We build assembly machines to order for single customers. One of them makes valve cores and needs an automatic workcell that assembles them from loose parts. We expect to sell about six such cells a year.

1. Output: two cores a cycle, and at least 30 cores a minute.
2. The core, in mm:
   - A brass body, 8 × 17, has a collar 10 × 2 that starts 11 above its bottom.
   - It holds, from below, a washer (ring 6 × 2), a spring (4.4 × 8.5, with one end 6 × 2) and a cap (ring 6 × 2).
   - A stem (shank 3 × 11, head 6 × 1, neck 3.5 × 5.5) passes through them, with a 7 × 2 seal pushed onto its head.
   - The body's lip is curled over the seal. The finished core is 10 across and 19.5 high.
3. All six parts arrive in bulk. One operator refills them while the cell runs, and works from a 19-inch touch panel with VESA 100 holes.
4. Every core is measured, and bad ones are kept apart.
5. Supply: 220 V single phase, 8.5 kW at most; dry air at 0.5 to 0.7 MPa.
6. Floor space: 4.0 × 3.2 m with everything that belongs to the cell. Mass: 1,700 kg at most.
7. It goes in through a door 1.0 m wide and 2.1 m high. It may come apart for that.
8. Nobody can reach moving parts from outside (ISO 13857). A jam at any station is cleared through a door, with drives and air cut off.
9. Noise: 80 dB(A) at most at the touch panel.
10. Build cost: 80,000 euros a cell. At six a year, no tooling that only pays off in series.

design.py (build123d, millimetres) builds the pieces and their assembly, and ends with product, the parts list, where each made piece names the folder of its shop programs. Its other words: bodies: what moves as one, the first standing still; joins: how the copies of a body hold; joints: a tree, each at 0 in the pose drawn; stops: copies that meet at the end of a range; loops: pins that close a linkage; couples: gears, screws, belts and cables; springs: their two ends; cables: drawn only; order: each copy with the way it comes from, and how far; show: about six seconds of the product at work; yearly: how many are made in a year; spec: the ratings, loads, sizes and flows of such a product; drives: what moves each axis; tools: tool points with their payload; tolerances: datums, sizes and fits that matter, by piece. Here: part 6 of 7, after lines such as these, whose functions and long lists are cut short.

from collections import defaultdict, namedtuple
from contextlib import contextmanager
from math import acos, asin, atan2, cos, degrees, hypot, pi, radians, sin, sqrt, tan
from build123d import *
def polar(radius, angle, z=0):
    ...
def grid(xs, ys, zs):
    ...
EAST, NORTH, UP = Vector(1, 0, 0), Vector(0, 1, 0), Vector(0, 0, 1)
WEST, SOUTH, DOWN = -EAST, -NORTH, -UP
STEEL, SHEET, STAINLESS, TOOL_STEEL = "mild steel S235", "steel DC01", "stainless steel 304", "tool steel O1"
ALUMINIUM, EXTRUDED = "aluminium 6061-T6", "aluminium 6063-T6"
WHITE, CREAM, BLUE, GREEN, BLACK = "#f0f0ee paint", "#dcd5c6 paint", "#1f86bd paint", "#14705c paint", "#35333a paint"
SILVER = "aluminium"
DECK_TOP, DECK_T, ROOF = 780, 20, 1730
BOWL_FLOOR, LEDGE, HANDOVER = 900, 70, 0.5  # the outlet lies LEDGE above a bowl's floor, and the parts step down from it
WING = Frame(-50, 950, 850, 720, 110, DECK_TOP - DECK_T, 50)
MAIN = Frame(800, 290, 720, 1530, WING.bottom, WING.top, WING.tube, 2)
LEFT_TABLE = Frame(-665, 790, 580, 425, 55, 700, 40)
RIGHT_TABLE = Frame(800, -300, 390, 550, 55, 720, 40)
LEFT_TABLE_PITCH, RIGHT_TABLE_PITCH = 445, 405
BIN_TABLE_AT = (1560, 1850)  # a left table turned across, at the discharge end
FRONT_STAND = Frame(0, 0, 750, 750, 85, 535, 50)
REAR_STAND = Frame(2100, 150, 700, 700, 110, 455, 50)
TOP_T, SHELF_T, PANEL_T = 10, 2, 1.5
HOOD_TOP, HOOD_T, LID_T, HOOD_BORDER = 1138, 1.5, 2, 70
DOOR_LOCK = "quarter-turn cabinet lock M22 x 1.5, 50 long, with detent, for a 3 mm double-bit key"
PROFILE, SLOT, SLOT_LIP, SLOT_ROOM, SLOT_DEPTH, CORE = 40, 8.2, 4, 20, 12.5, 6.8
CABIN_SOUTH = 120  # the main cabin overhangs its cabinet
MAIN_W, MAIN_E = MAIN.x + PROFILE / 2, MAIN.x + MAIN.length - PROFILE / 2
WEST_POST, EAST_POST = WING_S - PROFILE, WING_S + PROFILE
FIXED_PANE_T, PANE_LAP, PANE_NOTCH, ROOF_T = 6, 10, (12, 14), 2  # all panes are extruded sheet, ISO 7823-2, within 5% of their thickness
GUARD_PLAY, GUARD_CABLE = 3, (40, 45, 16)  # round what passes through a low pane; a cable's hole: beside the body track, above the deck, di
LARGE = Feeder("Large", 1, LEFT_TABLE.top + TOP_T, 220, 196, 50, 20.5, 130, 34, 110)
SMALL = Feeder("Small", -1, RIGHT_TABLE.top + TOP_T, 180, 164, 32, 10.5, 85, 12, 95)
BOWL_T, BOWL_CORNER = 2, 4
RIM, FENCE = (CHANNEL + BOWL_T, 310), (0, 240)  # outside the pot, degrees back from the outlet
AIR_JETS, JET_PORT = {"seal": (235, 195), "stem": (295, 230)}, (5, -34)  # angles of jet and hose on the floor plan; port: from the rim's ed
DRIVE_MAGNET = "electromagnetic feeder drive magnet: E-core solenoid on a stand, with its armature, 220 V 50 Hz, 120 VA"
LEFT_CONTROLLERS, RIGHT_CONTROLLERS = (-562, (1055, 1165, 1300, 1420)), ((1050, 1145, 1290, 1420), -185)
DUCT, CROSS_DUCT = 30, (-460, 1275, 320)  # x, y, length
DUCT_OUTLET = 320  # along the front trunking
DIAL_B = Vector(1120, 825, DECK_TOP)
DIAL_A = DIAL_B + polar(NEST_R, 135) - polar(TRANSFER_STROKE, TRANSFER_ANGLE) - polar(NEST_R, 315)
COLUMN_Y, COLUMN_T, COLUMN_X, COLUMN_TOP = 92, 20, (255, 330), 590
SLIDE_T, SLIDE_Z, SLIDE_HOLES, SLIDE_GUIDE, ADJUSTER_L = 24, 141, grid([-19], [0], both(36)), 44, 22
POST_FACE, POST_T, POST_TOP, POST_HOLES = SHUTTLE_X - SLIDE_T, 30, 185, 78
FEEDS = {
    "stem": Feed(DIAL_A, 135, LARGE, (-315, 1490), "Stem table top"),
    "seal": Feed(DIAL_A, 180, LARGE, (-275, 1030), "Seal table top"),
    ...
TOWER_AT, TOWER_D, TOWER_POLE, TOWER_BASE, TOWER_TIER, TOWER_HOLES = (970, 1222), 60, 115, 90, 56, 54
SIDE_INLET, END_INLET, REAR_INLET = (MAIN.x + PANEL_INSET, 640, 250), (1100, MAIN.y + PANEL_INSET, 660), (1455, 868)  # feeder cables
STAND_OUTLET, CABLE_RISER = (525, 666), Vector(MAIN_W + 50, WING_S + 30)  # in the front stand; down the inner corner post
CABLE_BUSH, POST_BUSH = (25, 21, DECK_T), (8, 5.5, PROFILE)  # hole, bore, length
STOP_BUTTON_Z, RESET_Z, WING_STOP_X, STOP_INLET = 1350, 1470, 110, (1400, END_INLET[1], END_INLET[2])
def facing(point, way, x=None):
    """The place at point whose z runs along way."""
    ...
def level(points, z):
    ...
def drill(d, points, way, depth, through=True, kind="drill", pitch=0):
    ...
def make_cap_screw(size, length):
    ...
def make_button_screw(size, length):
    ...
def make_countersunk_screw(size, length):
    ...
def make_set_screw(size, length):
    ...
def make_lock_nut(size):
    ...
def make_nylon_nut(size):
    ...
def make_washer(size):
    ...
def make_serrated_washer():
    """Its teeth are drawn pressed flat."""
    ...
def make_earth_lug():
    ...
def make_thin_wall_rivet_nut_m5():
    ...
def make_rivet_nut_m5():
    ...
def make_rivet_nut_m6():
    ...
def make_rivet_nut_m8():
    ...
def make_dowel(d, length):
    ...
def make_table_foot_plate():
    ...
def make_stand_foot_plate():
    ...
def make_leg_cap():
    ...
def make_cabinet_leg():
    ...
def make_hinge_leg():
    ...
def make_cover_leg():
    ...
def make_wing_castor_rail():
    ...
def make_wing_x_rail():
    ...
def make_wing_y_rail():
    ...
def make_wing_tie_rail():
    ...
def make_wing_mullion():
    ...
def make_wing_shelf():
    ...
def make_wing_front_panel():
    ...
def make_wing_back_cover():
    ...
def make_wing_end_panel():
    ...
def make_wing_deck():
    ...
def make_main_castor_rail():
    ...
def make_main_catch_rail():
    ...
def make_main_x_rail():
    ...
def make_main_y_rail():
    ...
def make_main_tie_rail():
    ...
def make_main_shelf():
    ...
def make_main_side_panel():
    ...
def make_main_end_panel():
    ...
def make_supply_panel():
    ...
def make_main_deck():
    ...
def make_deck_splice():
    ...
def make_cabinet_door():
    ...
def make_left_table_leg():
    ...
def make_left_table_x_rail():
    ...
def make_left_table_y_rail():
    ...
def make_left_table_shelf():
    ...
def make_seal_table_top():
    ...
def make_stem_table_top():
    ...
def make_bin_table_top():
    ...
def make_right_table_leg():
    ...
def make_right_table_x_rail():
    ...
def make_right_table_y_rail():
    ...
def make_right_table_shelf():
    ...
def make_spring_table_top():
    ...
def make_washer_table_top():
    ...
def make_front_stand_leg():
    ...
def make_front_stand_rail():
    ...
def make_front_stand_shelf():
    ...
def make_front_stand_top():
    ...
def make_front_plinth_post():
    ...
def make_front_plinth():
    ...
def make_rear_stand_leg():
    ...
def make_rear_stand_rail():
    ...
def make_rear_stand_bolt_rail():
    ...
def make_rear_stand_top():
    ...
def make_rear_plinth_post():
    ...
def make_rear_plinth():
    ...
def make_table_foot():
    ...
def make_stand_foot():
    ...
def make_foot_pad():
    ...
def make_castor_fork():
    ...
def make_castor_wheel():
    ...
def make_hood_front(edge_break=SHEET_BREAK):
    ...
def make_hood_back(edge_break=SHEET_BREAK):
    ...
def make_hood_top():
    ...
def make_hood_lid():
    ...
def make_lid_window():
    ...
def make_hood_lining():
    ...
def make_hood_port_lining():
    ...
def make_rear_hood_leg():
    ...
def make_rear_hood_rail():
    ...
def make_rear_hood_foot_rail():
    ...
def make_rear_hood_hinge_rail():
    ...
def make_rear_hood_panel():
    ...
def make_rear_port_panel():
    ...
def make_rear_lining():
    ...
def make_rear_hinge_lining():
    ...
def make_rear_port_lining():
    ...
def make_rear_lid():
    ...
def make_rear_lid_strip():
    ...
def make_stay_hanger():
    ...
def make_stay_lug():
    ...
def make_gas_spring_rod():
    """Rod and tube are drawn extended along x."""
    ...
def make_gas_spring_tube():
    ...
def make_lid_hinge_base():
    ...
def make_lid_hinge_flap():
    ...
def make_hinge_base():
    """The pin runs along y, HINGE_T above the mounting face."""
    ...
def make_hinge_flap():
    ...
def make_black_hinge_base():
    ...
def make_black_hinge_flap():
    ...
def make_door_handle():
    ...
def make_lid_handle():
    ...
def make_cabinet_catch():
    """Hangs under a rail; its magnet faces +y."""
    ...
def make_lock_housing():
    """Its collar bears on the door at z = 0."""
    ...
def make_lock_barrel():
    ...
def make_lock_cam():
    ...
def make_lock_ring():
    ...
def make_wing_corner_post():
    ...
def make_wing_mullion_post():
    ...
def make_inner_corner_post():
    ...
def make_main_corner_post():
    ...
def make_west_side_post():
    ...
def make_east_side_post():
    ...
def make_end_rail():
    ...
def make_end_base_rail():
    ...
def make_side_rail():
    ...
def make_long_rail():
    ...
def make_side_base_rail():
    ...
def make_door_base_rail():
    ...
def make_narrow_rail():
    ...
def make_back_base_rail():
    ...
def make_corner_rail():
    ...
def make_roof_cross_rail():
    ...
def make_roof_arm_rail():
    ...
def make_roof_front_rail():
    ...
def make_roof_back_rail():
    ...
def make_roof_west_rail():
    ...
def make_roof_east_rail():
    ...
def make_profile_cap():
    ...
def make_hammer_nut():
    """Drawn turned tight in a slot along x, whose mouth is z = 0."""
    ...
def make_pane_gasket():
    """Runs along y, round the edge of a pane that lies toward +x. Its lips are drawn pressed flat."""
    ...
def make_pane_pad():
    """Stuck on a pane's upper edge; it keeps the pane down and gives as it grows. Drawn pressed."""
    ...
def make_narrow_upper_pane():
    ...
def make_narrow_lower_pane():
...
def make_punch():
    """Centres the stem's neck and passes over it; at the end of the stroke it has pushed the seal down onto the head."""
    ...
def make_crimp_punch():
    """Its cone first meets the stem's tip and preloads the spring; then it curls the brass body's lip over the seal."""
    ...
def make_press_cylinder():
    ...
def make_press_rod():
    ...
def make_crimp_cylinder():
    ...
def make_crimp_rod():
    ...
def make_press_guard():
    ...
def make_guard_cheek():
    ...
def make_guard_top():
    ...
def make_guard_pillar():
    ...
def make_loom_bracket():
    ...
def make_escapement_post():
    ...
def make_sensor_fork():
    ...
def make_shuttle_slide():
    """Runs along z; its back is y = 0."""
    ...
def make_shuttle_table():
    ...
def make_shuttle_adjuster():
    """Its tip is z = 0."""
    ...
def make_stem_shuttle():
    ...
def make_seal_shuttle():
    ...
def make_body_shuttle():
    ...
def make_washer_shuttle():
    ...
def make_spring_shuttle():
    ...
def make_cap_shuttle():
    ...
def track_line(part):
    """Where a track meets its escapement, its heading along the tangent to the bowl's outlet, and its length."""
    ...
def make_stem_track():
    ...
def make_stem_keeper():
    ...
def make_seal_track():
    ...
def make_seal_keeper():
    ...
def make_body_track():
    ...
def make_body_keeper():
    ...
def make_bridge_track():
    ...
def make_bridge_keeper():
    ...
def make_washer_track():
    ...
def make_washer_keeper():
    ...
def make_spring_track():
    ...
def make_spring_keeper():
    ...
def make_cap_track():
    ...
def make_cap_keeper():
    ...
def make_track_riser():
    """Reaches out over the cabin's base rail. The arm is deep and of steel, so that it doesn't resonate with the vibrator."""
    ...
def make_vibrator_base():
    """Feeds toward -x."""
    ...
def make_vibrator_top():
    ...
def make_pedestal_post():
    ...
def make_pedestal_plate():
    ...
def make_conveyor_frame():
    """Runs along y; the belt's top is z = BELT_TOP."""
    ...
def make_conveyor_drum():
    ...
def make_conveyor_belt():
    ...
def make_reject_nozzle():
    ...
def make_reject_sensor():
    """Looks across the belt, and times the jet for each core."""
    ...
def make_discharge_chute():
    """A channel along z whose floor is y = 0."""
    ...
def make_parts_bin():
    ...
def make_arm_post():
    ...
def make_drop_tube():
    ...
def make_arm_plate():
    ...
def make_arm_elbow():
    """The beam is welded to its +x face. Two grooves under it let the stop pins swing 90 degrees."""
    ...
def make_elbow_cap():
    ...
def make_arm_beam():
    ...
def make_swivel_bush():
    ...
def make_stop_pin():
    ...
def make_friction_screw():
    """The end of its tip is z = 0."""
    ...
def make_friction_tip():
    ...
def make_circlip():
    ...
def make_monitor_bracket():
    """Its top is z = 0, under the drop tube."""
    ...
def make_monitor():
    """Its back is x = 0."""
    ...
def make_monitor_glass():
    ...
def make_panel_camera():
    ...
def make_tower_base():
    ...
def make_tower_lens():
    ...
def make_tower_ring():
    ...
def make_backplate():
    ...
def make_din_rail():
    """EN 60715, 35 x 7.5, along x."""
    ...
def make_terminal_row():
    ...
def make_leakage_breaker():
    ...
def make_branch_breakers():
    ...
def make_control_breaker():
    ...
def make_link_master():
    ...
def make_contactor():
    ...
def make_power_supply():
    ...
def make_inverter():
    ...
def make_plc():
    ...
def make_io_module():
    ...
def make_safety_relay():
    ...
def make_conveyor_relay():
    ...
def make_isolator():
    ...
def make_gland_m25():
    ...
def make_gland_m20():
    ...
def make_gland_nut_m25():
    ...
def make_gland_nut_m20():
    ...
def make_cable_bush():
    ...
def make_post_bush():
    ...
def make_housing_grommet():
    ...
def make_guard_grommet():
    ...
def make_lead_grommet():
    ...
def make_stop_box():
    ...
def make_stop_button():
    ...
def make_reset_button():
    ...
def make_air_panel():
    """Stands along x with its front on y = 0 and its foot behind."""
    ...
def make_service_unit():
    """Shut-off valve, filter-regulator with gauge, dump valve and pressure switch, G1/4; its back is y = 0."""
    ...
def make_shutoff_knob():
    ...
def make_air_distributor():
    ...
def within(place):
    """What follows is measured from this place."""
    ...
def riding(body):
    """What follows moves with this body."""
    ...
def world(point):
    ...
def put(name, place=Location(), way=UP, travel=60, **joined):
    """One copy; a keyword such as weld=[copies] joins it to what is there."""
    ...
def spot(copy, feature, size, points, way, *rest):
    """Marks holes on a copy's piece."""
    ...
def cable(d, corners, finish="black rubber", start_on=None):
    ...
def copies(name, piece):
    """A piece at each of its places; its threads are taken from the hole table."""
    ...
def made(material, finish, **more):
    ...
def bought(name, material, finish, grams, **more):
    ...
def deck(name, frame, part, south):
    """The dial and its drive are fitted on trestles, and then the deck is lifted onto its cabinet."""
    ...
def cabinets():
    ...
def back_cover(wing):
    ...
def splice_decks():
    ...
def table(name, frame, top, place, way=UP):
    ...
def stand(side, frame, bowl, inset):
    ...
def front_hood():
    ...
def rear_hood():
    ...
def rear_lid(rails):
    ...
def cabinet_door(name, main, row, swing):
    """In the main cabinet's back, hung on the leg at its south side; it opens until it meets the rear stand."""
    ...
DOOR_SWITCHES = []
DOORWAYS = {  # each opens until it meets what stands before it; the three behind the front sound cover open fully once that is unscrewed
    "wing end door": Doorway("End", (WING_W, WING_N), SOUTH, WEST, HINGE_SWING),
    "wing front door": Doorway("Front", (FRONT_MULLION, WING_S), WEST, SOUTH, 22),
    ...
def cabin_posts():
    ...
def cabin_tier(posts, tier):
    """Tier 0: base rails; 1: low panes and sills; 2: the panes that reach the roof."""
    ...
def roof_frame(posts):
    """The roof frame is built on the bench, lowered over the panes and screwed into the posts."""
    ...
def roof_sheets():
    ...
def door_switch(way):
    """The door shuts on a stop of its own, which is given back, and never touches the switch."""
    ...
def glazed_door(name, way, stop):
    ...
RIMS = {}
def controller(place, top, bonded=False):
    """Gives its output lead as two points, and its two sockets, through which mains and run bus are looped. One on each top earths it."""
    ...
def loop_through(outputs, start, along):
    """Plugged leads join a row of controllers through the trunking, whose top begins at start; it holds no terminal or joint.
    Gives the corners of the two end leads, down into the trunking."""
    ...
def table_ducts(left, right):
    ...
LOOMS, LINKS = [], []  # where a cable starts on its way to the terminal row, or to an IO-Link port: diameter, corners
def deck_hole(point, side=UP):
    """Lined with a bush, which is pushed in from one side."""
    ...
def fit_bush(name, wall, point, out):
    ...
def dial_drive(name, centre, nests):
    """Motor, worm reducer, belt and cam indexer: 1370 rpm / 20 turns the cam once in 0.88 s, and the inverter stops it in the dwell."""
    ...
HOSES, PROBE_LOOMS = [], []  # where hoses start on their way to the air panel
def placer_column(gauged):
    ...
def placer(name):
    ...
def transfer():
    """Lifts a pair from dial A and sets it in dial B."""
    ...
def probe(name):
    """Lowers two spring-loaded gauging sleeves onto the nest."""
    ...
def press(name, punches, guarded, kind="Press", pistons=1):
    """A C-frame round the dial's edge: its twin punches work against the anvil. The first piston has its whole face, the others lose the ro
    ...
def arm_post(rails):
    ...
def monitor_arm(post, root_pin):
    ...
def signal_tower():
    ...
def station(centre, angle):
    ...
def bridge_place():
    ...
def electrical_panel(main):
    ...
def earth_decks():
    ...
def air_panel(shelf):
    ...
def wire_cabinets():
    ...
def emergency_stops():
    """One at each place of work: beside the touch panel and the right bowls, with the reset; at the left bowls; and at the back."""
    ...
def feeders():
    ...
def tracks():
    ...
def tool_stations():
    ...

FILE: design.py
def loading_stations():
    for part, feed in FEEDS.items():
        with station(feed.dial, feed.angle):
            placer_column(gauged=part == "body")  # checks that the nest is empty
    for part, feed in FEEDS.items():
        with station(feed.dial, feed.angle):
            port = placer(part)
            for dx, z in ((-4, SLIDE_Z - 30), (4, SLIDE_Z + 10)):  # hoses to the escapement
                x = COLUMN_X[0] - 12 + dx
                cable(4, [port + EAST * dx, port + (dx, 0, -90), (x, port.Y, 230), (x, port.Y - 15, z), (x, 70, z), (POST_FACE + 8, 50, z), (POST_FACE + 8, 13, z)])
    with station(DIAL_A, 225):
        probe("seal probe")
    transfer()


def lay_out_cell():
    wing, main = cabinets()
    air_panel(wing["shelf", 0])
    electrical_panel(main)
    with deck("Wing deck", WING, wing, WING.y):
        dial_drive("dial A", DIAL_A, "Stem nest")
    with deck("Main deck", MAIN, main, CABIN_SOUTH):
        dial_drive("dial B", DIAL_B, "Twin nest")
    earth_decks()
    splice_decks()
    with station(DIAL_A, 270):
        press("seal press", "Punch", guarded=True)
    with within(Pos(0, 0, DECK_TOP)):
        for point in (CABLE_RISER, REAR_INLET):
            deck_hole(point)
    posts = cabin_posts()
    cabin_tier(posts, 0)
    left = [table("Left table", LEFT_TABLE, top, Pos(LEFT_TABLE.x, LEFT_TABLE.y + k * LEFT_TABLE_PITCH)) for k, top in enumerate(("Seal table top", "Stem table top"))]
    right = [table("Right table", RIGHT_TABLE, top, Pos(RIGHT_TABLE.x + k * RIGHT_TABLE_PITCH, RIGHT_TABLE.y), SOUTH) for k, top in enumerate(("Spring table top", "Washer table top"))]
    table("Left table", LEFT_TABLE, "Bin table top", Pos(*BIN_TABLE_AT) * Rot(0, 0, 90))
    table_ducts(left, right)
    stand("Front", FRONT_STAND, FEEDS["cap"].bowl, HOOD_T + 0.5)
    stand("Rear", REAR_STAND, FEEDS["body"].bowl, 0)
    outputs = controllers()
    bowl_leads = feeders()
    air_jets()
    hood = rear_hood()
    track_leads = tracks()
    tool_stations()
    cabin_tier(posts, 1)
    loading_stations()
    cabinet_door("drive door", main, 0, 57)
    cabinet_door("panel door", main, 1, 108)
    back_cover(wing)
    cabin_tier(posts, 2)
    rails = roof_frame(posts)
    door_stops = {name: door_switch(way) for name, way in DOORWAYS.items()}
    roof_sheets()
    signal_tower()
    post, pin = arm_post(rails)
    for name, way in DOORWAYS.items():
        glazed_door(name, way, door_stops[name])
    emergency_stops()
    front_hood()
    rear_lid([hood["x", 0, j, 1] for j in (0, 1)])
    monitor_arm(post, pin)
    wire_feeders(outputs, bowl_leads, track_leads)
    wire_cabin()
    wire_cabinets()


def controllers():
    """One for each bowl and each track, by the name of what it drives."""
    (x, ys), (xs, y), out = LEFT_CONTROLLERS, RIGHT_CONTROLLERS, {}
    for at, name in zip(ys, ("seal bowl", "seal track", "stem bowl", "stem track")):
        out[name] = controller(Pos(x, at, LARGE.table), FEEDS[name.split()[0]].top + "-1", "track" in name)
    for at, name in zip(xs, ("spring bowl", "spring track", "washer bowl", "washer track")):
        out[name] = controller(Pos(at, y, SMALL.table) * Rot(0, 0, 90), FEEDS[name.split()[0]].top + "-1", "track" in name)
    for k, name in enumerate(("cap bowl", "cap track")):
        out[name] = controller(Pos(150 + 450 * k, 610, FRONT_STAND.top + TOP_T) * Rot(0, 0, -90), "Front stand top-1", "bowl" in name)
    spot("Front stand top-1", drill, CABLE_BUSH[0], level([STAND_OUTLET], FRONT_STAND.top), UP, TOP_T)
    fit_bush("Cable bush", "Front stand top-1", (*STAND_OUTLET, FRONT_STAND.top + TOP_T), UP)
    for k, name in enumerate(("body track", "bridge track", "body bowl")):
        out[name] = controller(Pos(REAR_STAND.x + (73, 157, 520)[k], 710, REAR_STAND.top + TOP_T) * Rot(0, 0, -90), "Rear stand top-1", "bowl" in name)
    return out


def round_drive(feed, start, end, margin):
    """Corners of a lead that lies round a bowl's drive or plinth the shorter way, and rises where it faces end."""
    centre = Vector(*feed.bowl, start.Z - 10)
    first, last = (degrees(atan2((p - centre).Y, (p - centre).X)) for p in (start, end))
    sweep = (last - first + 180) % 360 - 180
    steps = int(abs(sweep) / 35) + 1
    corners = [centre + polar(feed.feeder.base_d / 2 + margin, first + sweep * (k + 1) / steps) for k in range(steps)]
    return corners + level(corners[-1:], end.Z)


def fit_gland(size, panel, point, out):
    spot(panel, drill, size + 0.4, [point], -out, PANEL_T)
    put(f"Gland M{size}", facing(point, out), out, 20)
    put(f"Gland nut M{size}", facing(Vector(point) - out * PANEL_T, -out), -out, 60)


def end_inlets():
    return [Vector(END_INLET) + EAST * x for x in (25, -25)]


def into_wing(s):
    """From the left tables through their cross trunking, down beside the wing and in at its service opening; s is the place in the bundle."""
    (x, y, _), z, gap = CROSS_DUCT, LARGE.table + DUCT / 2, WING.x - 17 + s
    return [Vector(p) for p in ((x - 10, y + s, z), (gap, y + s, z), (gap, y - 90, z), (gap, y - 130, 470), (gap, WING.y + 40, 470), (gap, WING.y - 25 + s, 570),
                                (60, WING.y - 25 + s, 640), (130, 1010 + s, 600), (400, 1070 + s, 560), (400, 1070 + s, 0))]


def air_jets():
    radius, top = LARGE.pot + RIM[0] + BOWL_T, BOWL_FLOOR + LEDGE + LARGE.rim_h - 6
    for (part, (angle, beside)), s in zip(AIR_JETS.items(), (-10, 10)):
        centre, way = Vector(FEEDS[part].bowl), into_wing(s)
        with riding(f"{part} bowl"):
            put("Air jet", Pos(centre + polar(radius, angle, top)) * Rot(0, 0, angle), travel=40, clamp=[RIMS[part]])
        port, foot = centre + polar(radius + JET_PORT[0], angle, top + JET_PORT[1]), centre + polar(radius, beside, way[0].Z)
        HOSES.append((4, [port, port + DOWN * 25, foot + UP * 90, foot, way[0] + WEST * 25, *way], f"{part} bowl"))

def wire_feeders(outputs, bowl_leads, track_leads):
    with within(bridge_place()):  # three cables are tied along the rear tracks
        ways = [[world((x, y, z)) for x in (60, 350, 560, 880)] for y, z in ((-32, 60), (-GUARD_CABLE[0], GUARD_CABLE[1]), (-32, 70))]
    for part, feed in FEEDS.items():
        margin = 110 if "plinth" in feed.top else 22
        (coil, outside), lead = bowl_leads[part], outputs[f"{part} bowl"][0]
        if part == "seal":  # through the trunking
            corner, back = Vector(LEFT_TABLE.x, LEFT_TABLE.y, LARGE.table) - Vector(1, 1, 1) * DUCT / 2, lead[1] + SOUTH * 75
            lead = [*lead, back] + [corner + p for p in ((0, back.Y - corner.Y, 52), (0, back.Y - corner.Y, -7), (0, 0, -7), (DUCT_OUTLET + 18, 0, 0), (DUCT_OUTLET + 24, 8, 52), (DUCT_OUTLET + 35, 70, 35))]
        cable(6, lead[:1 if feed.feeder is SMALL else None] + round_drive(feed, lead[-1], outside, margin) + [coil])
        if part != "body":
            lead, outlet = outputs[f"{part} track"][0], Vector(*feed.bowl) + polar(1, track_line(part)[1] - 90 * feed.feeder.hand, track_leads[part][0].Z)
            cable(5, lead + round_drive(feed, lead[-1], outlet, margin + 10) + track_leads[part][::-1])
    for part, way in (("body", ways[0][:3]), ("bridge", ways[2][:2])):
        lead = outputs[f"{part} track"][0]
        cable(5, lead + level(lead[-1:], way[0].Z) + way + track_leads[part][::-1])
    for names in (("cap bowl", "cap track"), ("body bowl", "bridge track"), ("bridge track", "body track")):  # mains and run signals, looped through
        a, b = outputs[names[0]][1], outputs[names[1]][2]
        cable(7, [a, a + (0, 30, 25), (a + b) / 2 + (0, 30, 70), b + (0, 30, 25), b])
    (x, y, _), z = CROSS_DUCT, LARGE.table + DUCT / 2
    row = lambda *parts: [outputs[f"{part} {kind}"] for part in parts for kind in ("bowl", "track")]
    left, right = Vector(LEFT_TABLE.x - DUCT / 2, LEFT_TABLE.y - DUCT, LARGE.table), Vector(RIGHT_TABLE.x, RIGHT_TABLE.y - DUCT / 2, SMALL.table)
    for way, slot, s in zip(loop_through(row("seal", "stem"), left, NORTH), (y - 45, y - 20), (-4, 4)):  # mains at one end of the row, run bus at the other
        LOOMS.append((7, way + grid([left.X + s], [slot], (way[-1].Z, z + 25)) + [Vector(x - 50, y - 20 + s, z)] + into_wing(s)))
    mouth = right + (RIGHT_TABLE_PITCH + RIGHT_TABLE.length + 35, 0, 7 - DUCT)
    for way, end, s in zip(loop_through(row("spring", "washer"), right, EAST), end_inlets(), (Vector(8, -8), Vector(0, 0))):
        turn = mouth + s
        LOOMS.append((7, way + [turn, turn + NORTH * 100, level([turn + NORTH * 260], end.Z)[0], end + SOUTH * 150, end + NORTH * 90, end + NORTH * 90]))
    front, rear = outputs["cap track"][1], outputs["body track"][1]
    drop, side = Vector(*STAND_OUTLET, front.Z), Vector(SIDE_INLET)
    LOOMS.extend((10, [Vector(p) for p in corners]) for corners in (
        [front, front + (0, 30, 30), drop + UP * 90, level([drop], side.Z)[0], side + WEST * 130, side + EAST * 90, side + EAST * 90],
        [rear, rear + (0, 30, 30), rear + (0, -60, 280), *ways[1], (*REAR_INLET, DECK_TOP + 45), (*REAR_INLET, 0)],
    ))


def wire_cabin():
    """Two chains of door switches and the back emergency stop run under the roof; the terminal row puts them in series with the other stops."""
    def down(d, corners, offset):
        LOOMS.append((d, corners + level([CABLE_RISER + offset] * 2, corners[-1].Z)))

    stop = Vector(MAIN_E + PROFILE / 2, EAST_POST, STOP_BUTTON_Z)
    for chain, offset in (((0, 1), WEST * 7), ((7, 6, 5, 4, 3, 2), SOUTH * 7)):
        switches = [DOOR_SWITCHES[k] for k in chain]
        for (a, out), (b, back) in zip(switches, switches[1:]):
            cable(4, [a + DOWN * 6, a + DOWN * 6 + out * 30, b + back * 30, b])
        down(4, [b + DOWN * 6, b + DOWN * 6 + back * 30], offset)
    down(5, [stop, stop + WEST * 65, level([stop + WEST * 65], ROOF - 50)[0]], EAST * 7)
    down(5, [Vector(*TOWER_AT, ROOF + z) for z in (ROOF_T + 40, -110)], NORTH * 7)
    LOOMS.append((6, level([CABLE_RISER] * 2, DECK_TOP - 250)))


lay_out_cell()

if __name__ == "__main__":
    assembly = Compound(children=[
        *copies("Cabinet leg", make_cabinet_leg()),  # Cabinet leg
        *copies("Leg cap", make_leg_cap()),  # Leg cap
        *copies("Cover leg", make_cover_leg()),  # Cover leg
        *copies("Wing castor rail", make_wing_castor_rail()),  # Wing castor rail
        *copies("Wing y rail", make_wing_y_rail()),  # Wing y rail
        *copies("Wing tie rail", make_wing_tie_rail()),  # Wing tie rail
        *copies("Wing shelf", make_wing_shelf()),  # Wing shelf
        *copies("Wing x rail", make_wing_x_rail()),  # Wing x rail
        *copies("Wing mullion", make_wing_mullion()),  # Wing mullion
        *copies("Wing front panel", make_wing_front_panel()),  # Wing front panel
        *copies("Wing end panel", make_wing_end_panel()),  # Wing end panel
        *copies("Stand foot plate", make_stand_foot_plate()),  # Stand foot plate
        *copies("Stand foot", make_stand_foot()),  # Stand foot
        *copies("Foot pad", make_foot_pad()),  # Foot pad
        *copies("Rivet nut M6", make_rivet_nut_m6()),  # Rivet nut M6
        *copies("Castor fork", make_castor_fork()),  # Castor fork
        *copies("Castor wheel", make_castor_wheel()),  # Castor wheel
        *copies("Hinge leg", make_hinge_leg()),  # Hinge leg
        *copies("Main castor rail", make_main_castor_rail()),  # Main castor rail
        *copies("Main x rail", make_main_x_rail()),  # Main x rail
        *copies("Main y rail", make_main_y_rail()),  # Main y rail
        *copies("Main shelf", make_main_shelf()),  # Main shelf
        *copies("Main tie rail", make_main_tie_rail()),  # Main tie rail
        *copies("Main catch rail", make_main_catch_rail()),  # Main catch rail
        *copies("Main end panel", make_main_end_panel()),  # Main end panel
        *copies("Supply panel", make_supply_panel()),  # Supply panel
        *copies("Main side panel", make_main_side_panel()),  # Main side panel
        *copies("Rivet nut M8", make_rivet_nut_m8()),  # Rivet nut M8
        *copies("Air panel", make_air_panel()),  # Air panel
        *copies("Service unit", make_service_unit()),  # Service unit
        *copies("Shutoff knob", make_shutoff_knob()),  # Shutoff knob
        *copies("Air distributor", make_air_distributor()),  # Air distributor
        *copies("Valve block", make_valve_block()),  # Valve block
        *copies("Backplate", make_backplate()),  # Backplate
        *copies("DIN rail", make_din_rail()),  # DIN rail
        *copies("Serrated washer", make_serrated_washer()),  # Serrated washer
        *copies("Earth lug", make_earth_lug()),  # Earth lug
        *copies("Terminal row", make_terminal_row()),  # Terminal row
        *copies("Leakage breaker", make_leakage_breaker()),  # Leakage breaker
        *copies("Control breaker", make_control_breaker()),  # Control breaker
        *copies("Contactor", make_contactor()),  # Contactor
        *copies("Branch breakers", make_branch_breakers()),  # Branch breakers
        *copies("Inverter", make_inverter()),  # Inverter
        *copies("PLC", make_plc()),  # PLC
        *copies("IO module", make_io_module()),  # IO module
        *copies("Link master", make_link_master()),  # Link master
        *copies("Power supply", make_power_supply()),  # Power supply
        *copies("Safety relay", make_safety_relay()),  # Safety relay
        *copies("Conveyor relay", make_conveyor_relay()),  # Conveyor relay
        *copies("Isolator", make_isolator()),  # Isolator
        *copies("Gland M25", make_gland_m25()),  # Gland M25
        *copies("Gland nut M25", make_gland_nut_m25()),  # Gland nut M25
        *copies("Gland M20", make_gland_m20()),  # Gland M20
        *copies("Gland nut M20", make_gland_nut_m20()),  # Gland nut M20
        *copies("Wing deck", make_wing_deck()),  # Wing deck
        *copies("Cable bush", make_cable_bush()),  # Cable bush
        *copies("Indexer housing", make_indexer_housing()),  # Indexer housing
        *copies("Indexer cam", make_indexer_cam()),  # Indexer cam
        *copies("Indexer turret", make_indexer_turret()),  # Indexer turret
        *copies("Cam bearing", make_cam_bearing()),  # Cam bearing
        *copies("Turret bearing", make_turret_bearing()),  # Turret bearing
        *copies("Reducer housing", make_reducer_housing()),  # Reducer housing
        *copies("Reducer worm", make_reducer_worm()),  # Reducer worm
        *copies("Reducer wheel", make_reducer_wheel()),  # Reducer wheel
        *copies("Motor stator", make_motor_stator()),  # Motor stator
        *copies("Motor rotor", make_motor_rotor()),  # Motor rotor
        *copies("Cam pulley", make_cam_pulley()),  # Cam pulley
        *copies("Toothed belt", make_toothed_belt()),  # Toothed belt
        *copies("Limiter pulley", make_limiter_pulley()),  # Limiter pulley
        *copies("Reducer shim", make_reducer_shim()),  # Reducer shim
        *copies("Dwell flag", make_dwell_flag()),  # Dwell flag
        *copies("Belt guard", make_belt_guard()),  # Belt guard
        *copies("Dwell switch", make_dwell_switch()),  # Dwell switch
        *copies("Dial", make_dial()),  # Dial
        *copies("Stem nest", make_stem_nest()),  # Stem nest
        *copies("Amplifier box", make_amplifier_box()),  # Amplifier box
        *copies("Main deck", make_main_deck()),  # Main deck
        *copies("Twin nest", make_twin_nest()),  # Twin nest
        *copies("Deck splice", make_deck_splice()),  # Deck splice
        *copies("Press base", make_press_base()),  # Press base
        *copies("Press column", make_press_column()),  # Press column
        *copies("Peel shim", make_peel_shim()),  # Peel shim
        *copies("Anvil", make_anvil()),  # Anvil
        *copies("Press head", make_press_head()),  # Press head
        *copies("Ram", make_ram()),  # Ram
        *copies("Punch", make_punch()),  # Punch
        *copies("Press cylinder", make_press_cylinder()),  # Press cylinder
        *copies("Press rod", make_press_rod()),  # Press rod
        *copies("Guard pillar", make_guard_pillar()),  # Guard pillar
        *copies("Guard top", make_guard_top()),  # Guard top
        *copies("Press guard", make_press_guard()),  # Press guard
        *copies("Guard cheek", make_guard_cheek()),  # Guard cheek
        *copies("Loom bracket", make_loom_bracket()),  # Loom bracket
        *copies("Guard grommet", make_guard_grommet()),  # Guard grommet
        *copies("Wing corner post", make_wing_corner_post()),  # Wing corner post
        *copies("Wing mullion post", make_wing_mullion_post()),  # Wing mullion post
        *copies("Inner corner post", make_inner_corner_post()),  # Inner corner post
        *copies("Main corner post", make_main_corner_post()),  # Main corner post
        *copies("West side post", make_west_side_post()),  # West side post
        *copies("East side post", make_east_side_post()),  # East side post
        *copies("Post bush", make_post_bush()),  # Post bush
        *copies("End base rail", make_end_base_rail()),  # End base rail
        *copies("Door base rail", make_door_base_rail()),  # Door base rail
        *copies("Narrow rail", make_narrow_rail()),  # Narrow rail
        *copies("Side base rail", make_side_base_rail()),  # Side base rail
        *copies("Corner rail", make_corner_rail()),  # Corner rail
        *copies("Back base rail", make_back_base_rail()),  # Back base rail
        *copies("Left table leg", make_left_table_leg()),  # Left table leg
        *copies("Left table x rail", make_left_table_x_rail()),  # Left table x rail
        *copies("Left table y rail", make_left_table_y_rail()),  # Left table y rail
        *copies("Left table shelf", make_left_table_shelf()),  # Left table shelf
        *copies("Seal table top", make_seal_table_top()),  # Seal table top
        *copies("Table foot plate", make_table_foot_plate()),  # Table foot plate
        *copies("Table foot", make_table_foot()),  # Table foot
        *copies("Stem table top", make_stem_table_top()),  # Stem table top
        *copies("Right table leg", make_right_table_leg()),  # Right table leg
        *copies("Right table x rail", make_right_table_x_rail()),  # Right table x rail
        *copies("Right table y rail", make_right_table_y_rail()),  # Right table y rail
        *copies("Right table shelf", make_right_table_shelf()),  # Right table shelf
        *copies("Spring table top", make_spring_table_top()),  # Spring table top
        *copies("Washer table top", make_washer_table_top()),  # Washer table top
        *copies("Bin table top", make_bin_table_top()),  # Bin table top
        *copies("Left duct", make_left_duct()),  # Left duct
        *copies("Right duct", make_right_duct()),  # Right duct
        *copies("Front duct", make_front_duct()),  # Front duct
        *copies("Cross duct", make_cross_duct()),  # Cross duct
        *copies("Front stand leg", make_front_stand_leg()),  # Front stand leg
        *copies("Front stand rail", make_front_stand_rail()),  # Front stand rail
        *copies("Front stand shelf", make_front_stand_shelf()),  # Front stand shelf
        *copies("Front stand top", make_front_stand_top()),  # Front stand top
        *copies("Front plinth post", make_front_plinth_post()),  # Front plinth post
        *copies("Front plinth", make_front_plinth()),  # Front plinth
        *copies("Rear stand leg", make_rear_stand_leg()),  # Rear stand leg
        *copies("Rear stand rail", make_rear_stand_rail()),  # Rear stand rail
        *copies("Rear stand bolt rail", make_rear_stand_bolt_rail()),  # Rear stand bolt rail
        *copies("Rear stand top", make_rear_stand_top()),  # Rear stand top
        *copies("Rear plinth post", make_rear_plinth_post()),  # Rear plinth post
        *copies("Rear plinth", make_rear_plinth()),  # Rear plinth
        *copies("Pedestal post", make_pedestal_post()),  # Pedestal post
        *copies("Pedestal plate", make_pedestal_plate()),  # Pedestal plate
        *copies("Controller", make_controller()),  # Controller
        *copies("Controller rocker", make_controller_rocker()),  # Controller rocker
        *copies("Large drive base", make_large_drive_base()),  # Large drive base
        *copies("Rubber mount", make_rubber_mount()),  # Rubber mount
        *copies("Drive magnet", make_drive_magnet()),  # Drive magnet
        *copies("Armature", make_armature()),  # Armature
        *copies("Large leaf spring", make_large_leaf_spring()),  # Large leaf spring
        *copies("Large clamp bar", make_large_clamp_bar()),  # Large clamp bar
        *copies("Large top disc", make_large_top_disc()),  # Large top disc
        *copies("Large drive cover", make_large_drive_cover()),  # Large drive cover
        *copies("Lead grommet", make_lead_grommet()),  # Lead grommet
        *copies("Large bowl", make_large_bowl()),  # Large bowl
        *copies("Bowl hub", make_bowl_hub()),  # Bowl hub
        *copies("Large bowl cone", make_large_bowl_cone()),  # Large bowl cone
        *copies("Large first flight", make_large_first_flight()),  # Large first flight
        *copies("Large flight", make_large_flight()),  # Large flight
        *copies("Large height gate", make_large_height_gate()),  # Large height gate
        *copies("Large narrow flight", make_large_narrow_flight()),  # Large narrow flight
        *copies("Large ledge", make_large_ledge()),  # Large ledge
        *copies("Large wiper", make_large_wiper()),  # Large wiper
        *copies("Large divider", make_large_divider()),  # Large divider
        *copies("Large fence", make_large_fence()),  # Large fence
        *copies("Large rim", make_large_rim()),  # Large rim
        *copies("Seal divider", make_seal_divider()),  # Seal divider
        *copies("Body ledge", make_body_ledge()),  # Body ledge
        *copies("Body divider", make_body_divider()),  # Body divider
        *copies("Small drive base", make_small_drive_base()),  # Small drive base
        *copies("Small leaf spring", make_small_leaf_spring()),  # Small leaf spring
        *copies("Small clamp bar", make_small_clamp_bar()),  # Small clamp bar
        *copies("Small top disc", make_small_top_disc()),  # Small top disc
        *copies("Small drive cover", make_small_drive_cover()),  # Small drive cover
        *copies("Small bowl", make_small_bowl()),  # Small bowl
        *copies("Bowl boss", make_bowl_boss()),  # Bowl boss
        *copies("Small bowl cone", make_small_bowl_cone()),  # Small bowl cone
        *copies("Small first flight", make_small_first_flight()),  # Small first flight
        *copies("Small flight", make_small_flight()),  # Small flight
        *copies("Small height gate", make_small_height_gate()),  # Small height gate
        *copies("Small narrow flight", make_small_narrow_flight()),  # Small narrow flight
        *copies("Small ledge", make_small_ledge()),  # Small ledge
        *copies("Small wiper", make_small_wiper()),  # Small wiper
        *copies("Small divider", make_small_divider()),  # Small divider
        *copies("Small fence", make_small_fence()),  # Small fence
        *copies("Small rim", make_small_rim()),  # Small rim
        *copies("Bowl skirt", make_bowl_skirt()),  # Bowl skirt
        *copies("Air jet", make_air_jet()),  # Air jet
        *copies("Rear hood leg", make_rear_hood_leg()),  # Rear hood leg
        *copies("Rear hood foot rail", make_rear_hood_foot_rail()),  # Rear hood foot rail
        *copies("Rear hood rail", make_rear_hood_rail()),  # Rear hood rail
        *copies("Rear hood hinge rail", make_rear_hood_hinge_rail()),  # Rear hood hinge rail
        *copies("Stay hanger", make_stay_hanger()),  # Stay hanger
        *copies("Rear hood panel", make_rear_hood_panel()),  # Rear hood panel
        *copies("Rear port panel", make_rear_port_panel()),  # Rear port panel
        *copies("Rear hinge lining", make_rear_hinge_lining()),  # Rear hinge lining
        *copies("Rear lining", make_rear_lining()),  # Rear lining
        *copies("Rear port lining", make_rear_port_lining()),  # Rear port lining
        *copies("Thin wall rivet nut M5", make_thin_wall_rivet_nut_m5()),  # Thin wall rivet nut M5
        *copies("Track riser", make_track_riser()),  # Track riser
        *copies("Vibrator base", make_vibrator_base()),  # Vibrator base
        *copies("Vibrator top", make_vibrator_top()),  # Vibrator top
        *copies("Bridge track", make_bridge_track()),  # Bridge track
        *copies("Bridge keeper", make_bridge_keeper()),  # Bridge keeper
        *copies("Escapement post", make_escapement_post()),  # Escapement post
        *copies("Shuttle slide", make_shuttle_slide()),  # Shuttle slide
        *copies("Shuttle table", make_shuttle_table()),  # Shuttle table
        *copies("Shuttle adjuster", make_shuttle_adjuster()),  # Shuttle adjuster
        *copies("Stem shuttle", make_stem_shuttle()),  # Stem shuttle
        *copies("Sensor fork", make_sensor_fork()),  # Sensor fork
        *copies("Fibre sensor", make_fibre_sensor()),  # Fibre sensor
        *copies("Stem track", make_stem_track()),  # Stem track
        *copies("Stem keeper", make_stem_keeper()),  # Stem keeper
        *copies("Seal shuttle", make_seal_shuttle()),  # Seal shuttle
        *copies("Seal track", make_seal_track()),  # Seal track
        *copies("Seal keeper", make_seal_keeper()),  # Seal keeper
        *copies("Body shuttle", make_body_shuttle()),  # Body shuttle
        *copies("Body track", make_body_track()),  # Body track
        *copies("Body keeper", make_body_keeper()),  # Body keeper
        *copies("Washer shuttle", make_washer_shuttle()),  # Washer shuttle
        *copies("Washer track", make_washer_track()),  # Washer track
        *copies("Washer keeper", make_washer_keeper()),  # Washer keeper
        *copies("Spring shuttle", make_spring_shuttle()),  # Spring shuttle
        *copies("Spring track", make_spring_track()),  # Spring track
        *copies("Spring keeper", make_spring_keeper()),  # Spring keeper
        *copies("Cap shuttle", make_cap_shuttle()),  # Cap shuttle
        *copies("Cap track", make_cap_track()),  # Cap track
        *copies("Cap keeper", make_cap_keeper()),  # Cap keeper
        *copies("Placer column", make_placer_column()),  # Placer column
        *copies("Column foot", make_column_foot()),  # Column foot
        *copies("Gauge bracket", make_gauge_bracket()),  # Gauge bracket
        *copies("Height gauge", make_height_gauge()),  # Height gauge
        *copies("Conveyor frame", make_conveyor_frame()),  # Conveyor frame
        *copies("Conveyor belt", make_conveyor_belt()),  # Conveyor belt
        *copies("Conveyor drum", make_conveyor_drum()),  # Conveyor drum
        *copies("Reject nozzle", make_reject_nozzle()),  # Reject nozzle
        *copies("Reject sensor", make_reject_sensor()),  # Reject sensor
        *copies("Parts bin", make_parts_bin()),  # Parts bin
        *copies("Discharge chute", make_discharge_chute()),  # Discharge chute
        *copies("Reach slide", make_reach_slide()),  # Reach slide
        *copies("Reach carriage", make_reach_carriage()),  # Reach carriage
        *copies("Lift slide", make_lift_slide()),  # Lift slide
        *copies("Lift table", make_lift_table()),  # Lift table
        *copies("Gripper plate", make_gripper_plate()),  # Gripper plate
        *copies("Gripper body", make_gripper_body()),  # Gripper body
        *copies("Gripper pinion", make_gripper_pinion()),  # Gripper pinion
        *copies("Gripper jaw", make_gripper_jaw()),  # Gripper jaw
        *copies("Body finger", make_body_finger()),  # Body finger
        *copies("Head cover", make_head_cover()),  # Head cover
        *copies("Valve housing", make_valve_housing()),  # Valve housing
        *copies("Housing grommet", make_housing_grommet()),  # Housing grommet
        *copies("Crimp column", make_crimp_column()),  # Crimp column
        *copies("Crimp punch", make_crimp_punch()),  # Crimp punch
        *copies("Crimp cylinder", make_crimp_cylinder()),  # Crimp cylinder
        *copies("Crimp rod", make_crimp_rod()),  # Crimp rod
        *copies("Probe column", make_probe_column()),  # Probe column
        *copies("Probe foot", make_probe_foot()),  # Probe foot
        *copies("Probe holder", make_probe_holder()),  # Probe holder
        *copies("Gauging probe", make_gauging_probe()),  # Gauging probe
        *copies("End rail", make_end_rail()),  # End rail
        *copies("Narrow lower pane", make_narrow_lower_pane()),  # Narrow lower pane
        *copies("Pane pad", make_pane_pad()),  # Pane pad
        *copies("Pane gasket", make_pane_gasket()),  # Pane gasket
        *copies("West guard", make_west_guard()),  # West guard
        *copies("Side rail", make_side_rail()),  # Side rail
        *copies("South guard", make_south_guard()),  # South guard
        *copies("East guard", make_east_guard()),  # East guard
        *copies("Long rail", make_long_rail()),  # Long rail
        *copies("Side lower pane", make_side_lower_pane()),  # Side lower pane
        *copies("North guard", make_north_guard()),  # North guard
        *copies("Stem finger", make_stem_finger()),  # Stem finger
        *copies("Seal finger", make_seal_finger()),  # Seal finger
        *copies("Twin finger", make_twin_finger()),  # Twin finger
        *copies("Gantry column", make_gantry_column()),  # Gantry column
        *copies("Gantry beam", make_gantry_beam()),  # Gantry beam
        *copies("Transfer slide", make_transfer_slide()),  # Transfer slide
        *copies("Transfer carriage", make_transfer_carriage()),  # Transfer carriage
        *copies("Transfer finger", make_transfer_finger()),  # Transfer finger
        *copies("Transfer cover", make_transfer_cover()),  # Transfer cover
        *copies("Rivet nut M5", make_rivet_nut_m5()),  # Rivet nut M5
        *copies("Cabinet catch", make_cabinet_catch()),  # Cabinet catch
        *copies("Cabinet door", make_cabinet_door()),  # Cabinet door
        *copies("Door handle", make_door_handle()),  # Door handle
        *copies("Hinge base", make_hinge_base()),  # Hinge base
        *copies("Hinge flap", make_hinge_flap()),  # Hinge flap
        *copies("Lock housing", make_lock_housing()),  # Lock housing
        *copies("Lock barrel", make_lock_barrel()),  # Lock barrel
        *copies("Lock ring", make_lock_ring()),  # Lock ring
        *copies("Lock cam", make_lock_cam()),  # Lock cam
        *copies("Wing back cover", make_wing_back_cover()),  # Wing back cover
        *copies("Narrow upper pane", make_narrow_upper_pane()),  # Narrow upper pane
        *copies("Side upper pane", make_side_upper_pane()),  # Side upper pane
        *copies("End pane", make_end_pane()),  # End pane
        *copies("Corner pane", make_corner_pane()),  # Corner pane
        *copies("Back pane", make_back_pane()),  # Back pane
        *copies("Roof west rail", make_roof_west_rail()),  # Roof west rail
        *copies("Roof east rail", make_roof_east_rail()),  # Roof east rail
        *copies("Roof cross rail", make_roof_cross_rail()),  # Roof cross rail
        *copies("Roof arm rail", make_roof_arm_rail()),  # Roof arm rail
        *copies("Roof back rail", make_roof_back_rail()),  # Roof back rail
        *copies("Roof front rail", make_roof_front_rail()),  # Roof front rail
        *copies("Profile cap", make_profile_cap()),  # Profile cap
        *copies("Hammer nut", make_hammer_nut()),  # Hammer nut
        *copies("Door switch", make_door_switch()),  # Door switch
        *copies("Door stop", make_door_stop()),  # Door stop
        *copies("Wing roof", make_wing_roof()),  # Wing roof
        *copies("Main roof", make_main_roof()),  # Main roof
        *copies("Tower base", make_tower_base()),  # Tower base
        *copies("Tower lens", make_tower_lens()),  # Tower lens
        *copies("Tower ring", make_tower_ring()),  # Tower ring
        *copies("Arm plate", make_arm_plate()),  # Arm plate
        *copies("Arm post", make_arm_post()),  # Arm post
        *copies("Stop pin", make_stop_pin()),  # Stop pin
        *copies("End door pane", make_end_door_pane()),  # End door pane
        *copies("End door rail", make_end_door_rail()),  # End door rail
        *copies("Short hinge stile", make_short_hinge_stile()),  # Short hinge stile
        *copies("Short left stile", make_short_left_stile()),  # Short left stile
        *copies("Door striker", make_door_striker()),  # Door striker
        *copies("Front door pane", make_front_door_pane()),  # Front door pane
        *copies("Front door rail", make_front_door_rail()),  # Front door rail
        *copies("Tall hinge stile", make_tall_hinge_stile()),  # Tall hinge stile
        *copies("Tall right stile", make_tall_right_stile()),  # Tall right stile
        *copies("Side door pane", make_side_door_pane()),  # Side door pane
        *copies("Side door rail", make_side_door_rail()),  # Side door rail
        *copies("Twin hinge stile", make_twin_hinge_stile()),  # Twin hinge stile
        *copies("Twin left stile", make_twin_left_stile()),  # Twin left stile
        *copies("Twin right stile", make_twin_right_stile()),  # Twin right stile
        *copies("Narrow door pane", make_narrow_door_pane()),  # Narrow door pane
        *copies("Narrow door rail", make_narrow_door_rail()),  # Narrow door rail
        *copies("Stop box", make_stop_box()),  # Stop box
        *copies("Stop button", make_stop_button()),  # Stop button
        *copies("Reset button", make_reset_button()),  # Reset button
        *copies("Hood front", make_hood_front()),  # Hood front
        *copies("Hood back", make_hood_back()),  # Hood back
        *copies("Hood top", make_hood_top()),  # Hood top
        *copies("Hood lining", make_hood_lining()),  # Hood lining
        *copies("Hood port lining", make_hood_port_lining()),  # Hood port lining
        *copies("Hood lid", make_hood_lid()),  # Hood lid
        *copies("Lid window", make_lid_window()),  # Lid window
        *copies("Lid handle", make_lid_handle()),  # Lid handle
        *copies("Lid hinge base", make_lid_hinge_base()),  # Lid hinge base
        *copies("Lid hinge flap", make_lid_hinge_flap()),  # Lid hinge flap
        *copies("Gas spring rod", make_gas_spring_rod()),  # Gas spring rod
        *copies("Gas spring tube", make_gas_spring_tube()),  # Gas spring tube
        *copies("Stay lug", make_stay_lug()),  # Stay lug
        *copies("Rear lid strip", make_rear_lid_strip()),  # Rear lid strip
        *copies("Rear lid", make_rear_lid()),  # Rear lid
        *copies("Black hinge base", make_black_hinge_base()),  # Black hinge base
        *copies("Black hinge flap", make_black_hinge_flap()),  # Black hinge flap
        *copies("Arm beam", make_arm_beam()),  # Arm beam
        *copies("Arm elbow", make_arm_elbow()),  # Arm elbow
        *copies("Swivel bush", make_swivel_bush()),  # Swivel bush
        *copies("Circlip", make_circlip()),  # Circlip
        *copies("Friction screw", make_friction_screw()),  # Friction screw
        *copies("Friction tip", make_friction_tip()),  # Friction tip
        *copies("Elbow cap", make_elbow_cap()),  # Elbow cap
        *copies("Drop tube", make_drop_tube()),  # Drop tube
        *copies("Monitor bracket", make_monitor_bracket()),  # Monitor bracket
        *copies("Monitor", make_monitor()),  # Monitor
        *copies("Monitor glass", make_monitor_glass()),  # Monitor glass
        *copies("Panel camera", make_panel_camera()),  # Panel camera
        *copies("Button screw M4x8", make_button_screw(4, 8)),  # Button screw M4x8
        *copies("Button screw M4x10", make_button_screw(4, 10)),  # Button screw M4x10
        *copies("Button screw M4x12", make_button_screw(4, 12)),  # Button screw M4x12
        *copies("Button screw M5x10", make_button_screw(5, 10)),  # Button screw M5x10
        *copies("Button screw M5x12", make_button_screw(5, 12)),  # Button screw M5x12
        *copies("Button screw M5x16", make_button_screw(5, 16)),  # Button screw M5x16
        *copies("Button screw M5x40", make_button_screw(5, 40)),  # Button screw M5x40
        *copies("Button screw M8x20", make_button_screw(8, 20)),  # Button screw M8x20

        *copies("Cap screw M3x10", make_cap_screw(3, 10)),  # Cap screw M3x10
        *copies("Cap screw M4x16", make_cap_screw(4, 16)),  # Cap screw M4x16
        *copies("Cap screw M4x20", make_cap_screw(4, 20)),  # Cap screw M4x20
        *copies("Cap screw M4x30", make_cap_screw(4, 30)),  # Cap screw M4x30
        *copies("Cap screw M5x16", make_cap_screw(5, 16)),  # Cap screw M5x16
        *copies("Cap screw M5x20", make_cap_screw(5, 20)),  # Cap screw M5x20
        *copies("Cap screw M5x25", make_cap_screw(5, 25)),  # Cap screw M5x25
        *copies("Cap screw M5x30", make_cap_screw(5, 30)),  # Cap screw M5x30
        *copies("Cap screw M6x8", make_cap_screw(6, 8)),  # Cap screw M6x8
        *copies("Cap screw M6x12", make_cap_screw(6, 12)),  # Cap screw M6x12
        *copies("Cap screw M6x16", make_cap_screw(6, 16)),  # Cap screw M6x16
        *copies("Cap screw M6x20", make_cap_screw(6, 20)),  # Cap screw M6x20
        *copies("Cap screw M6x25", make_cap_screw(6, 25)),  # Cap screw M6x25
        *copies("Cap screw M6x35", make_cap_screw(6, 35)),  # Cap screw M6x35
        *copies("Cap screw M8x20", make_cap_screw(8, 20)),  # Cap screw M8x20
        *copies("Cap screw M8x25", make_cap_screw(8, 25)),  # Cap screw M8x25
        *copies("Cap screw M8x30", make_cap_screw(8, 30)),  # Cap screw M8x30
        *copies("Cap screw M8x35", make_cap_screw(8, 35)),  # Cap screw M8x35
        *copies("Cap screw M8x65", make_cap_screw(8, 65)),  # Cap screw M8x65
        *copies("Cap screw M8x80", make_cap_screw(8, 80)),  # Cap screw M8x80
        *copies("Cap screw M10x35", make_cap_screw(10, 35)),  # Cap screw M10x35
        *copies("Countersunk screw M5x30", make_countersunk_screw(5, 30)),  # Countersunk screw M5x30
        *copies("Countersunk screw M10x30", make_countersunk_screw(10, 30)),  # Countersunk screw M10x30
        *copies("Dowel 4x20", make_dowel(4, 20)),  # Dowel 4x20
        *copies("Dowel 8x24", make_dowel(8, 24)),  # Dowel 8x24
        *copies("Lock nut M12", make_lock_nut(12)),  # Lock nut M12
        *copies("Lock nut M16", make_lock_nut(16)),  # Lock nut M16
        *copies("Nylon nut M4", make_nylon_nut(4)),  # Nylon nut M4
        *copies("Nylon nut M5", make_nylon_nut(5)),  # Nylon nut M5
        *copies("Nylon nut M6", make_nylon_nut(6)),  # Nylon nut M6
        *copies("Nylon nut M8", make_nylon_nut(8)),  # Nylon nut M8
        *copies("Set screw M6x8", make_set_screw(6, 8)),  # Set screw M6x8
        *copies("Washer M5", make_washer(5)),  # Washer M5
        *copies("Washer M8", make_washer(8)),  # Washer M8
    ])

PIECES = {
    "Table foot plate": made(STEEL, WHITE),
    "Stand foot plate": made(STEEL, WHITE),
    "Leg cap": made(STEEL, CREAM),
    "Cabinet leg": made(STEEL, CREAM),
    "Hinge leg": made(STEEL, CREAM),
    "Cover leg": made(STEEL, CREAM),
    "Wing castor rail": made(STEEL, CREAM),
    "Main castor rail": made(STEEL, CREAM),
    "Main catch rail": made(STEEL, CREAM),
    "Wing x rail": made(STEEL, CREAM),
    "Wing y rail": made(STEEL, CREAM),
    "Wing tie rail": made(STEEL, CREAM),
    "Wing mullion": made(STEEL, CREAM),
    "Main x rail": made(STEEL, CREAM),
    "Main y rail": made(STEEL, CREAM),
    "Main tie rail": made(STEEL, CREAM),
    "Wing shelf": made(SHEET, CREAM),
    "Wing front panel": made(SHEET, CREAM),
    "Wing back cover": made(SHEET, CREAM),
    "Wing end panel": made(SHEET, CREAM),
    "Main shelf": made(SHEET, CREAM),
    "Main side panel": made(SHEET, CREAM),
    "Main end panel": made(SHEET, CREAM),
    "Supply panel": made(SHEET, CREAM),
    "Cabinet door": made(SHEET, CREAM),
    "Wing deck": made(STEEL, BLACK),
    "Main deck": made(STEEL, BLACK),
    "Deck splice": made(STEEL, "blackened steel"),
    "Left table leg": made(STEEL, WHITE),
    "Left table x rail": made(STEEL, WHITE),
    "Left table y rail": made(STEEL, WHITE),
    "Seal table top": made(STEEL, WHITE),
    "Stem table top": made(STEEL, WHITE),
    "Bin table top": made(STEEL, WHITE),
    "Right table leg": made(STEEL, WHITE),
    "Right table x rail": made(STEEL, WHITE),
    "Right table y rail": made(STEEL, WHITE),
    "Spring table top": made(STEEL, WHITE),
    "Washer table top": made(STEEL, WHITE),
    "Front stand leg": made(STEEL, WHITE),
    "Front stand rail": made(STEEL, WHITE),
    "Front stand top": made(STEEL, WHITE),
    "Front plinth post": made(STEEL, WHITE),
    "Front plinth": made(STEEL, WHITE),
    "Rear stand leg": made(STEEL, WHITE),
    "Rear stand rail": made(STEEL, WHITE),
    "Rear stand top": made(STEEL, WHITE),
    "Rear plinth post": made(STEEL, WHITE),
    "Rear plinth": made(STEEL, WHITE),
    "Rear stand bolt rail": made(STEEL, WHITE),
    "Rear hood leg": made(STEEL, WHITE),
    "Rear hood rail": made(STEEL, WHITE),
    "Rear hood foot rail": made(STEEL, WHITE),
    "Rear hood hinge rail": made(STEEL, WHITE),
    "Stay hanger": made(STEEL, WHITE),
    "Stay lug": made(STEEL, WHITE),
    "Left table shelf": made(SHEET, WHITE),
    "Right table shelf": made(SHEET, WHITE),
    "Front stand shelf": made(SHEET, WHITE),
    "Hood front": made(SHEET, WHITE),
    "Hood back": made(SHEET, WHITE),
    "Hood top": made(SHEET, WHITE),
    "Hood lid": made(SHEET, WHITE),
    "Rear hood panel": made(SHEET, WHITE),
    "Rear port panel": made(SHEET, WHITE),
    "Lid window": made("acrylic", "clear"),
    "Rear lid": made("acrylic", "clear"),
    "Rear lid strip": made("acrylic", "clear"),
    "Hood lining": made("foam", "grey"),
    "Hood port lining": made("foam", "grey"),
    "Rear lining": made("foam", "grey"),
    "Rear hinge lining": made("foam", "grey"),
    "Rear port lining": made("foam", "grey"),
    "Table foot": bought("levelling foot M12, steel base 52, 500 kg", "zinc steel", "zinc steel", 130),
    "Stand foot": bought("levelling foot M16, steel base 84 with rubber pad, 800 kg", "zinc steel", "zinc steel", 420),
    "Foot pad": bought("levelling foot M16, steel base 84 with rubber pad, 800 kg", "rubber", "#c98d4b plastic", 45),
    "Castor fork": bought("swivel castor 75 x 32, polyurethane, 250 kg", "zinc steel", "zinc steel", 420),
    "Castor wheel": bought("swivel castor 75 x 32, polyurethane, 250 kg", "polyurethane", "#5a4038 plastic", 260),
    "Lid hinge base": bought("cranked piano hinge 46 x 560 with 105 degree stop", "mild steel", WHITE, 120),
    "Lid hinge flap": bought("cranked piano hinge 46 x 560 with 105 degree stop", "mild steel", WHITE, 100),
    "Hinge base": bought("profile hinge 30/40, die-cast zinc", "zinc", "zinc steel", 55),
    "Hinge flap": bought("profile hinge 30/40, die-cast zinc", "zinc", "zinc steel", 40),
    "Black hinge base": bought("profile hinge 30/40, black nylon", "PA6-GF30", "black plastic", 16),
    "Black hinge flap": bought("profile hinge 30/40, black nylon", "PA6-GF30", "black plastic", 10),
    "Door handle": bought("bow handle 10 x 140, M5", "stainless steel", "chrome", 110),
    "Lid handle": bought("bow handle 10 x 64, M5", "stainless steel", "chrome", 60),
    "Gas spring rod": bought("gas spring with eyes 6/15, stroke 100, length 265, 150 N", "steel C45", "chrome", 36),
    "Gas spring tube": bought("gas spring with eyes 6/15, stroke 100, length 265, 150 N", STEEL, "black paint", 70),
    "Thin wall rivet nut M5": bought("blind rivet nut M5, countersunk, sheet 1.5 to 2.5", "zinc steel", "zinc steel", 1.6, set=True),
    "Rivet nut M5": bought("blind rivet nut M5, countersunk, sheet 2.5 to 4", "zinc steel", "zinc steel", 1.8, set=True),
    "Rivet nut M6": bought("blind rivet nut M6, countersunk, sheet 2.5 to 4", "zinc steel", "zinc steel", 3.4, set=True),
    "Rivet nut M8": bought("blind rivet nut M8, countersunk, sheet 2.5 to 4", "zinc steel", "zinc steel", 5, set=True),
    "Cabinet catch": bought("magnetic catch 40 N", "PA6", "black plastic", 30),
    "Lock housing": bought(DOOR_LOCK, "zinc", "chrome", 95),
    "Lock barrel": bought(DOOR_LOCK, "zinc", "chrome", 38),
    "Lock cam": bought("flat cam 45 for a quarter-turn lock, 8 mm square", "zinc steel", "zinc steel", 32),
    "Lock ring": bought("thin nut M22 x 1.5", "zinc steel", "zinc steel", 12),
    "Wing corner post": made(EXTRUDED, SILVER),
    "Wing mullion post": made(EXTRUDED, SILVER),
    "Inner corner post": made(EXTRUDED, SILVER),
    "Main corner post": made(EXTRUDED, SILVER),
    "West side post": made(EXTRUDED, SILVER),
    "East side post": made(EXTRUDED, SILVER),
    "End rail": made(EXTRUDED, SILVER),
    "End base rail": made(EXTRUDED, SILVER),
    "Side rail": made(EXTRUDED, SILVER),
    "Long rail": made(EXTRUDED, SILVER),
    "Side base rail": made(EXTRUDED, SILVER),
    "Door base rail": made(EXTRUDED, SILVER),
    "Narrow rail": made(EXTRUDED, SILVER),
    "Back base rail": made(EXTRUDED, SILVER),
    "Corner rail": made(EXTRUDED, SILVER),
    "Roof cross rail": made(EXTRUDED, SILVER),
    "Roof arm rail": made(EXTRUDED, SILVER),
    "Roof front rail": made(EXTRUDED, SILVER),
    "Roof back rail": made(EXTRUDED, SILVER),
    "Roof west rail": made(EXTRUDED, SILVER),
    "Roof east rail": made(EXTRUDED, SILVER),
    "Short hinge stile": made(EXTRUDED, SILVER),
    "Short left stile": made(EXTRUDED, SILVER),
    "Tall hinge stile": made(EXTRUDED, SILVER),
    "Tall right stile": made(EXTRUDED, SILVER),
    "Twin hinge stile": made(EXTRUDED, SILVER),
    "Twin left stile": made(EXTRUDED, SILVER),
    "Twin right stile": made(EXTRUDED, SILVER),
    "End door rail": made(EXTRUDED, SILVER),
    "Front door rail": made(EXTRUDED, SILVER),
    "Side door rail": made(EXTRUDED, SILVER),
    "Narrow door rail": made(EXTRUDED, SILVER),
    "Narrow upper pane": made("acrylic", "clear"),
    "Narrow lower pane": made("acrylic", "clear"),
    "Back pane": made("acrylic", "clear"),
    "Corner pane": made("acrylic", "clear"),
    "End pane": made("acrylic", "clear"),
    "Side upper pane": made("acrylic", "clear"),
    "Side lower pane": made("acrylic", "clear"),
    "West guard": made("acrylic", "clear"),
    "South guard": made("acrylic", "clear"),
    "East guard": made("acrylic", "clear"),
    "North guard": made("acrylic", "clear"),
    "End door pane": made("acrylic", "clear"),
    "Front door pane": made("acrylic", "clear"),
    "Side door pane": made("acrylic", "clear"),
    "Narrow door pane": made("acrylic", "clear"),
    "Wing roof": made(SHEET, WHITE),
    "Main roof": made(SHEET, WHITE),
    "Profile cap": bought("end cap for 40 x 40 profile", "PA6", "dark grey plastic", 6),
    "Hammer nut": bought("hammer nut M5 for an 8 mm slot, 16 long", "mild steel", "zinc steel", 3),
    "Door switch": bought("coded non-contact safety switch, 24 V, two channels", "PBT", "grey plastic", 60),
    "Door stop": bought("profile door stop with cushioned 30 N magnet", "PA6-GF30", "grey plastic", 50),
    "Pane pad": bought("self-adhesive foam glazing tape 6 x 3, 80 long", "foam", "grey rubber", 0.2),
    "Pane gasket": bought("clip-on U gasket for 6 mm panes in an 8 mm slot, 150 long", "rubber EPDM", "grey rubber", 7),
    "Door striker": bought("coded actuator plate for a safety switch", "stainless steel", "stainless steel", 8),
    "Large drive base": made("cast iron", BLACK),
    "Small drive base": made("cast iron", BLACK),
    "Large top disc": made("aluminium A356", SILVER),
    "Small top disc": made("aluminium A356", SILVER),
    "Large leaf spring": made("spring steel", "blackened steel"),
    "Small leaf spring": made("spring steel", "blackened steel"),
    "Large clamp bar": made(STEEL, "blackened steel"),
    "Small clamp bar": made(STEEL, "blackened steel"),
    "Large drive cover": made(STAINLESS, "chrome"),
    "Small drive cover": made(STAINLESS, "chrome"),
    "Large bowl": made(STAINLESS, BLUE, inside=GREEN),
    "Large rim": made(STAINLESS, BLUE, inside=GREEN),
    "Large bowl cone": made(STAINLESS, GREEN),
    "Large fence": made(STAINLESS, GREEN),
    "Large ledge": made(STAINLESS, BLUE),
    "Body ledge": made(STAINLESS, BLUE),
    "Bowl skirt": made(STAINLESS, BLUE),
    "Bowl boss": made(STAINLESS, "stainless steel"),
    "Bowl hub": made(STAINLESS, "stainless steel"),
    "Large first flight": made(STAINLESS, "stainless steel"),
    "Large wiper": made(STAINLESS, "stainless steel"),
    "Small first flight": made(STAINLESS, "stainless steel"),
    "Small wiper": made(STAINLESS, "stainless steel"),
    "Large flight": made(STAINLESS, "stainless steel"),
    "Large divider": made(STAINLESS, "stainless steel"),
    "Seal divider": made(STAINLESS, "stainless steel"),
    "Body divider": made(STAINLESS, "stainless steel"),
    "Large narrow flight": made(STAINLESS, "stainless steel"),
    "Small narrow flight": made(STAINLESS, "stainless steel"),
    "Large height gate": made(STAINLESS, "stainless steel"),
    "Small height gate": made(STAINLESS, "stainless steel"),
    "Small bowl": made(STAINLESS, "stainless steel"),
    "Small bowl cone": made(STAINLESS, "stainless steel"),
    "Small flight": made(STAINLESS, "stainless steel"),
    "Small ledge": made(STAINLESS, "stainless steel"),
    "Small rim": made(STAINLESS, "stainless steel"),
    "Small fence": made(STAINLESS, "stainless steel"),
    "Small divider": made(STAINLESS, "stainless steel"),
    "Drive magnet": bought(DRIVE_MAGNET, "electrical steel and copper", "black plastic", 950),
    "Armature": bought(DRIVE_MAGNET, "electrical steel", "blackened steel", 150),
    "Rubber mount": bought("rubber buffer mount 20 x 15, two studs M6, 45 Shore", "zinc steel", "black rubber", 18),
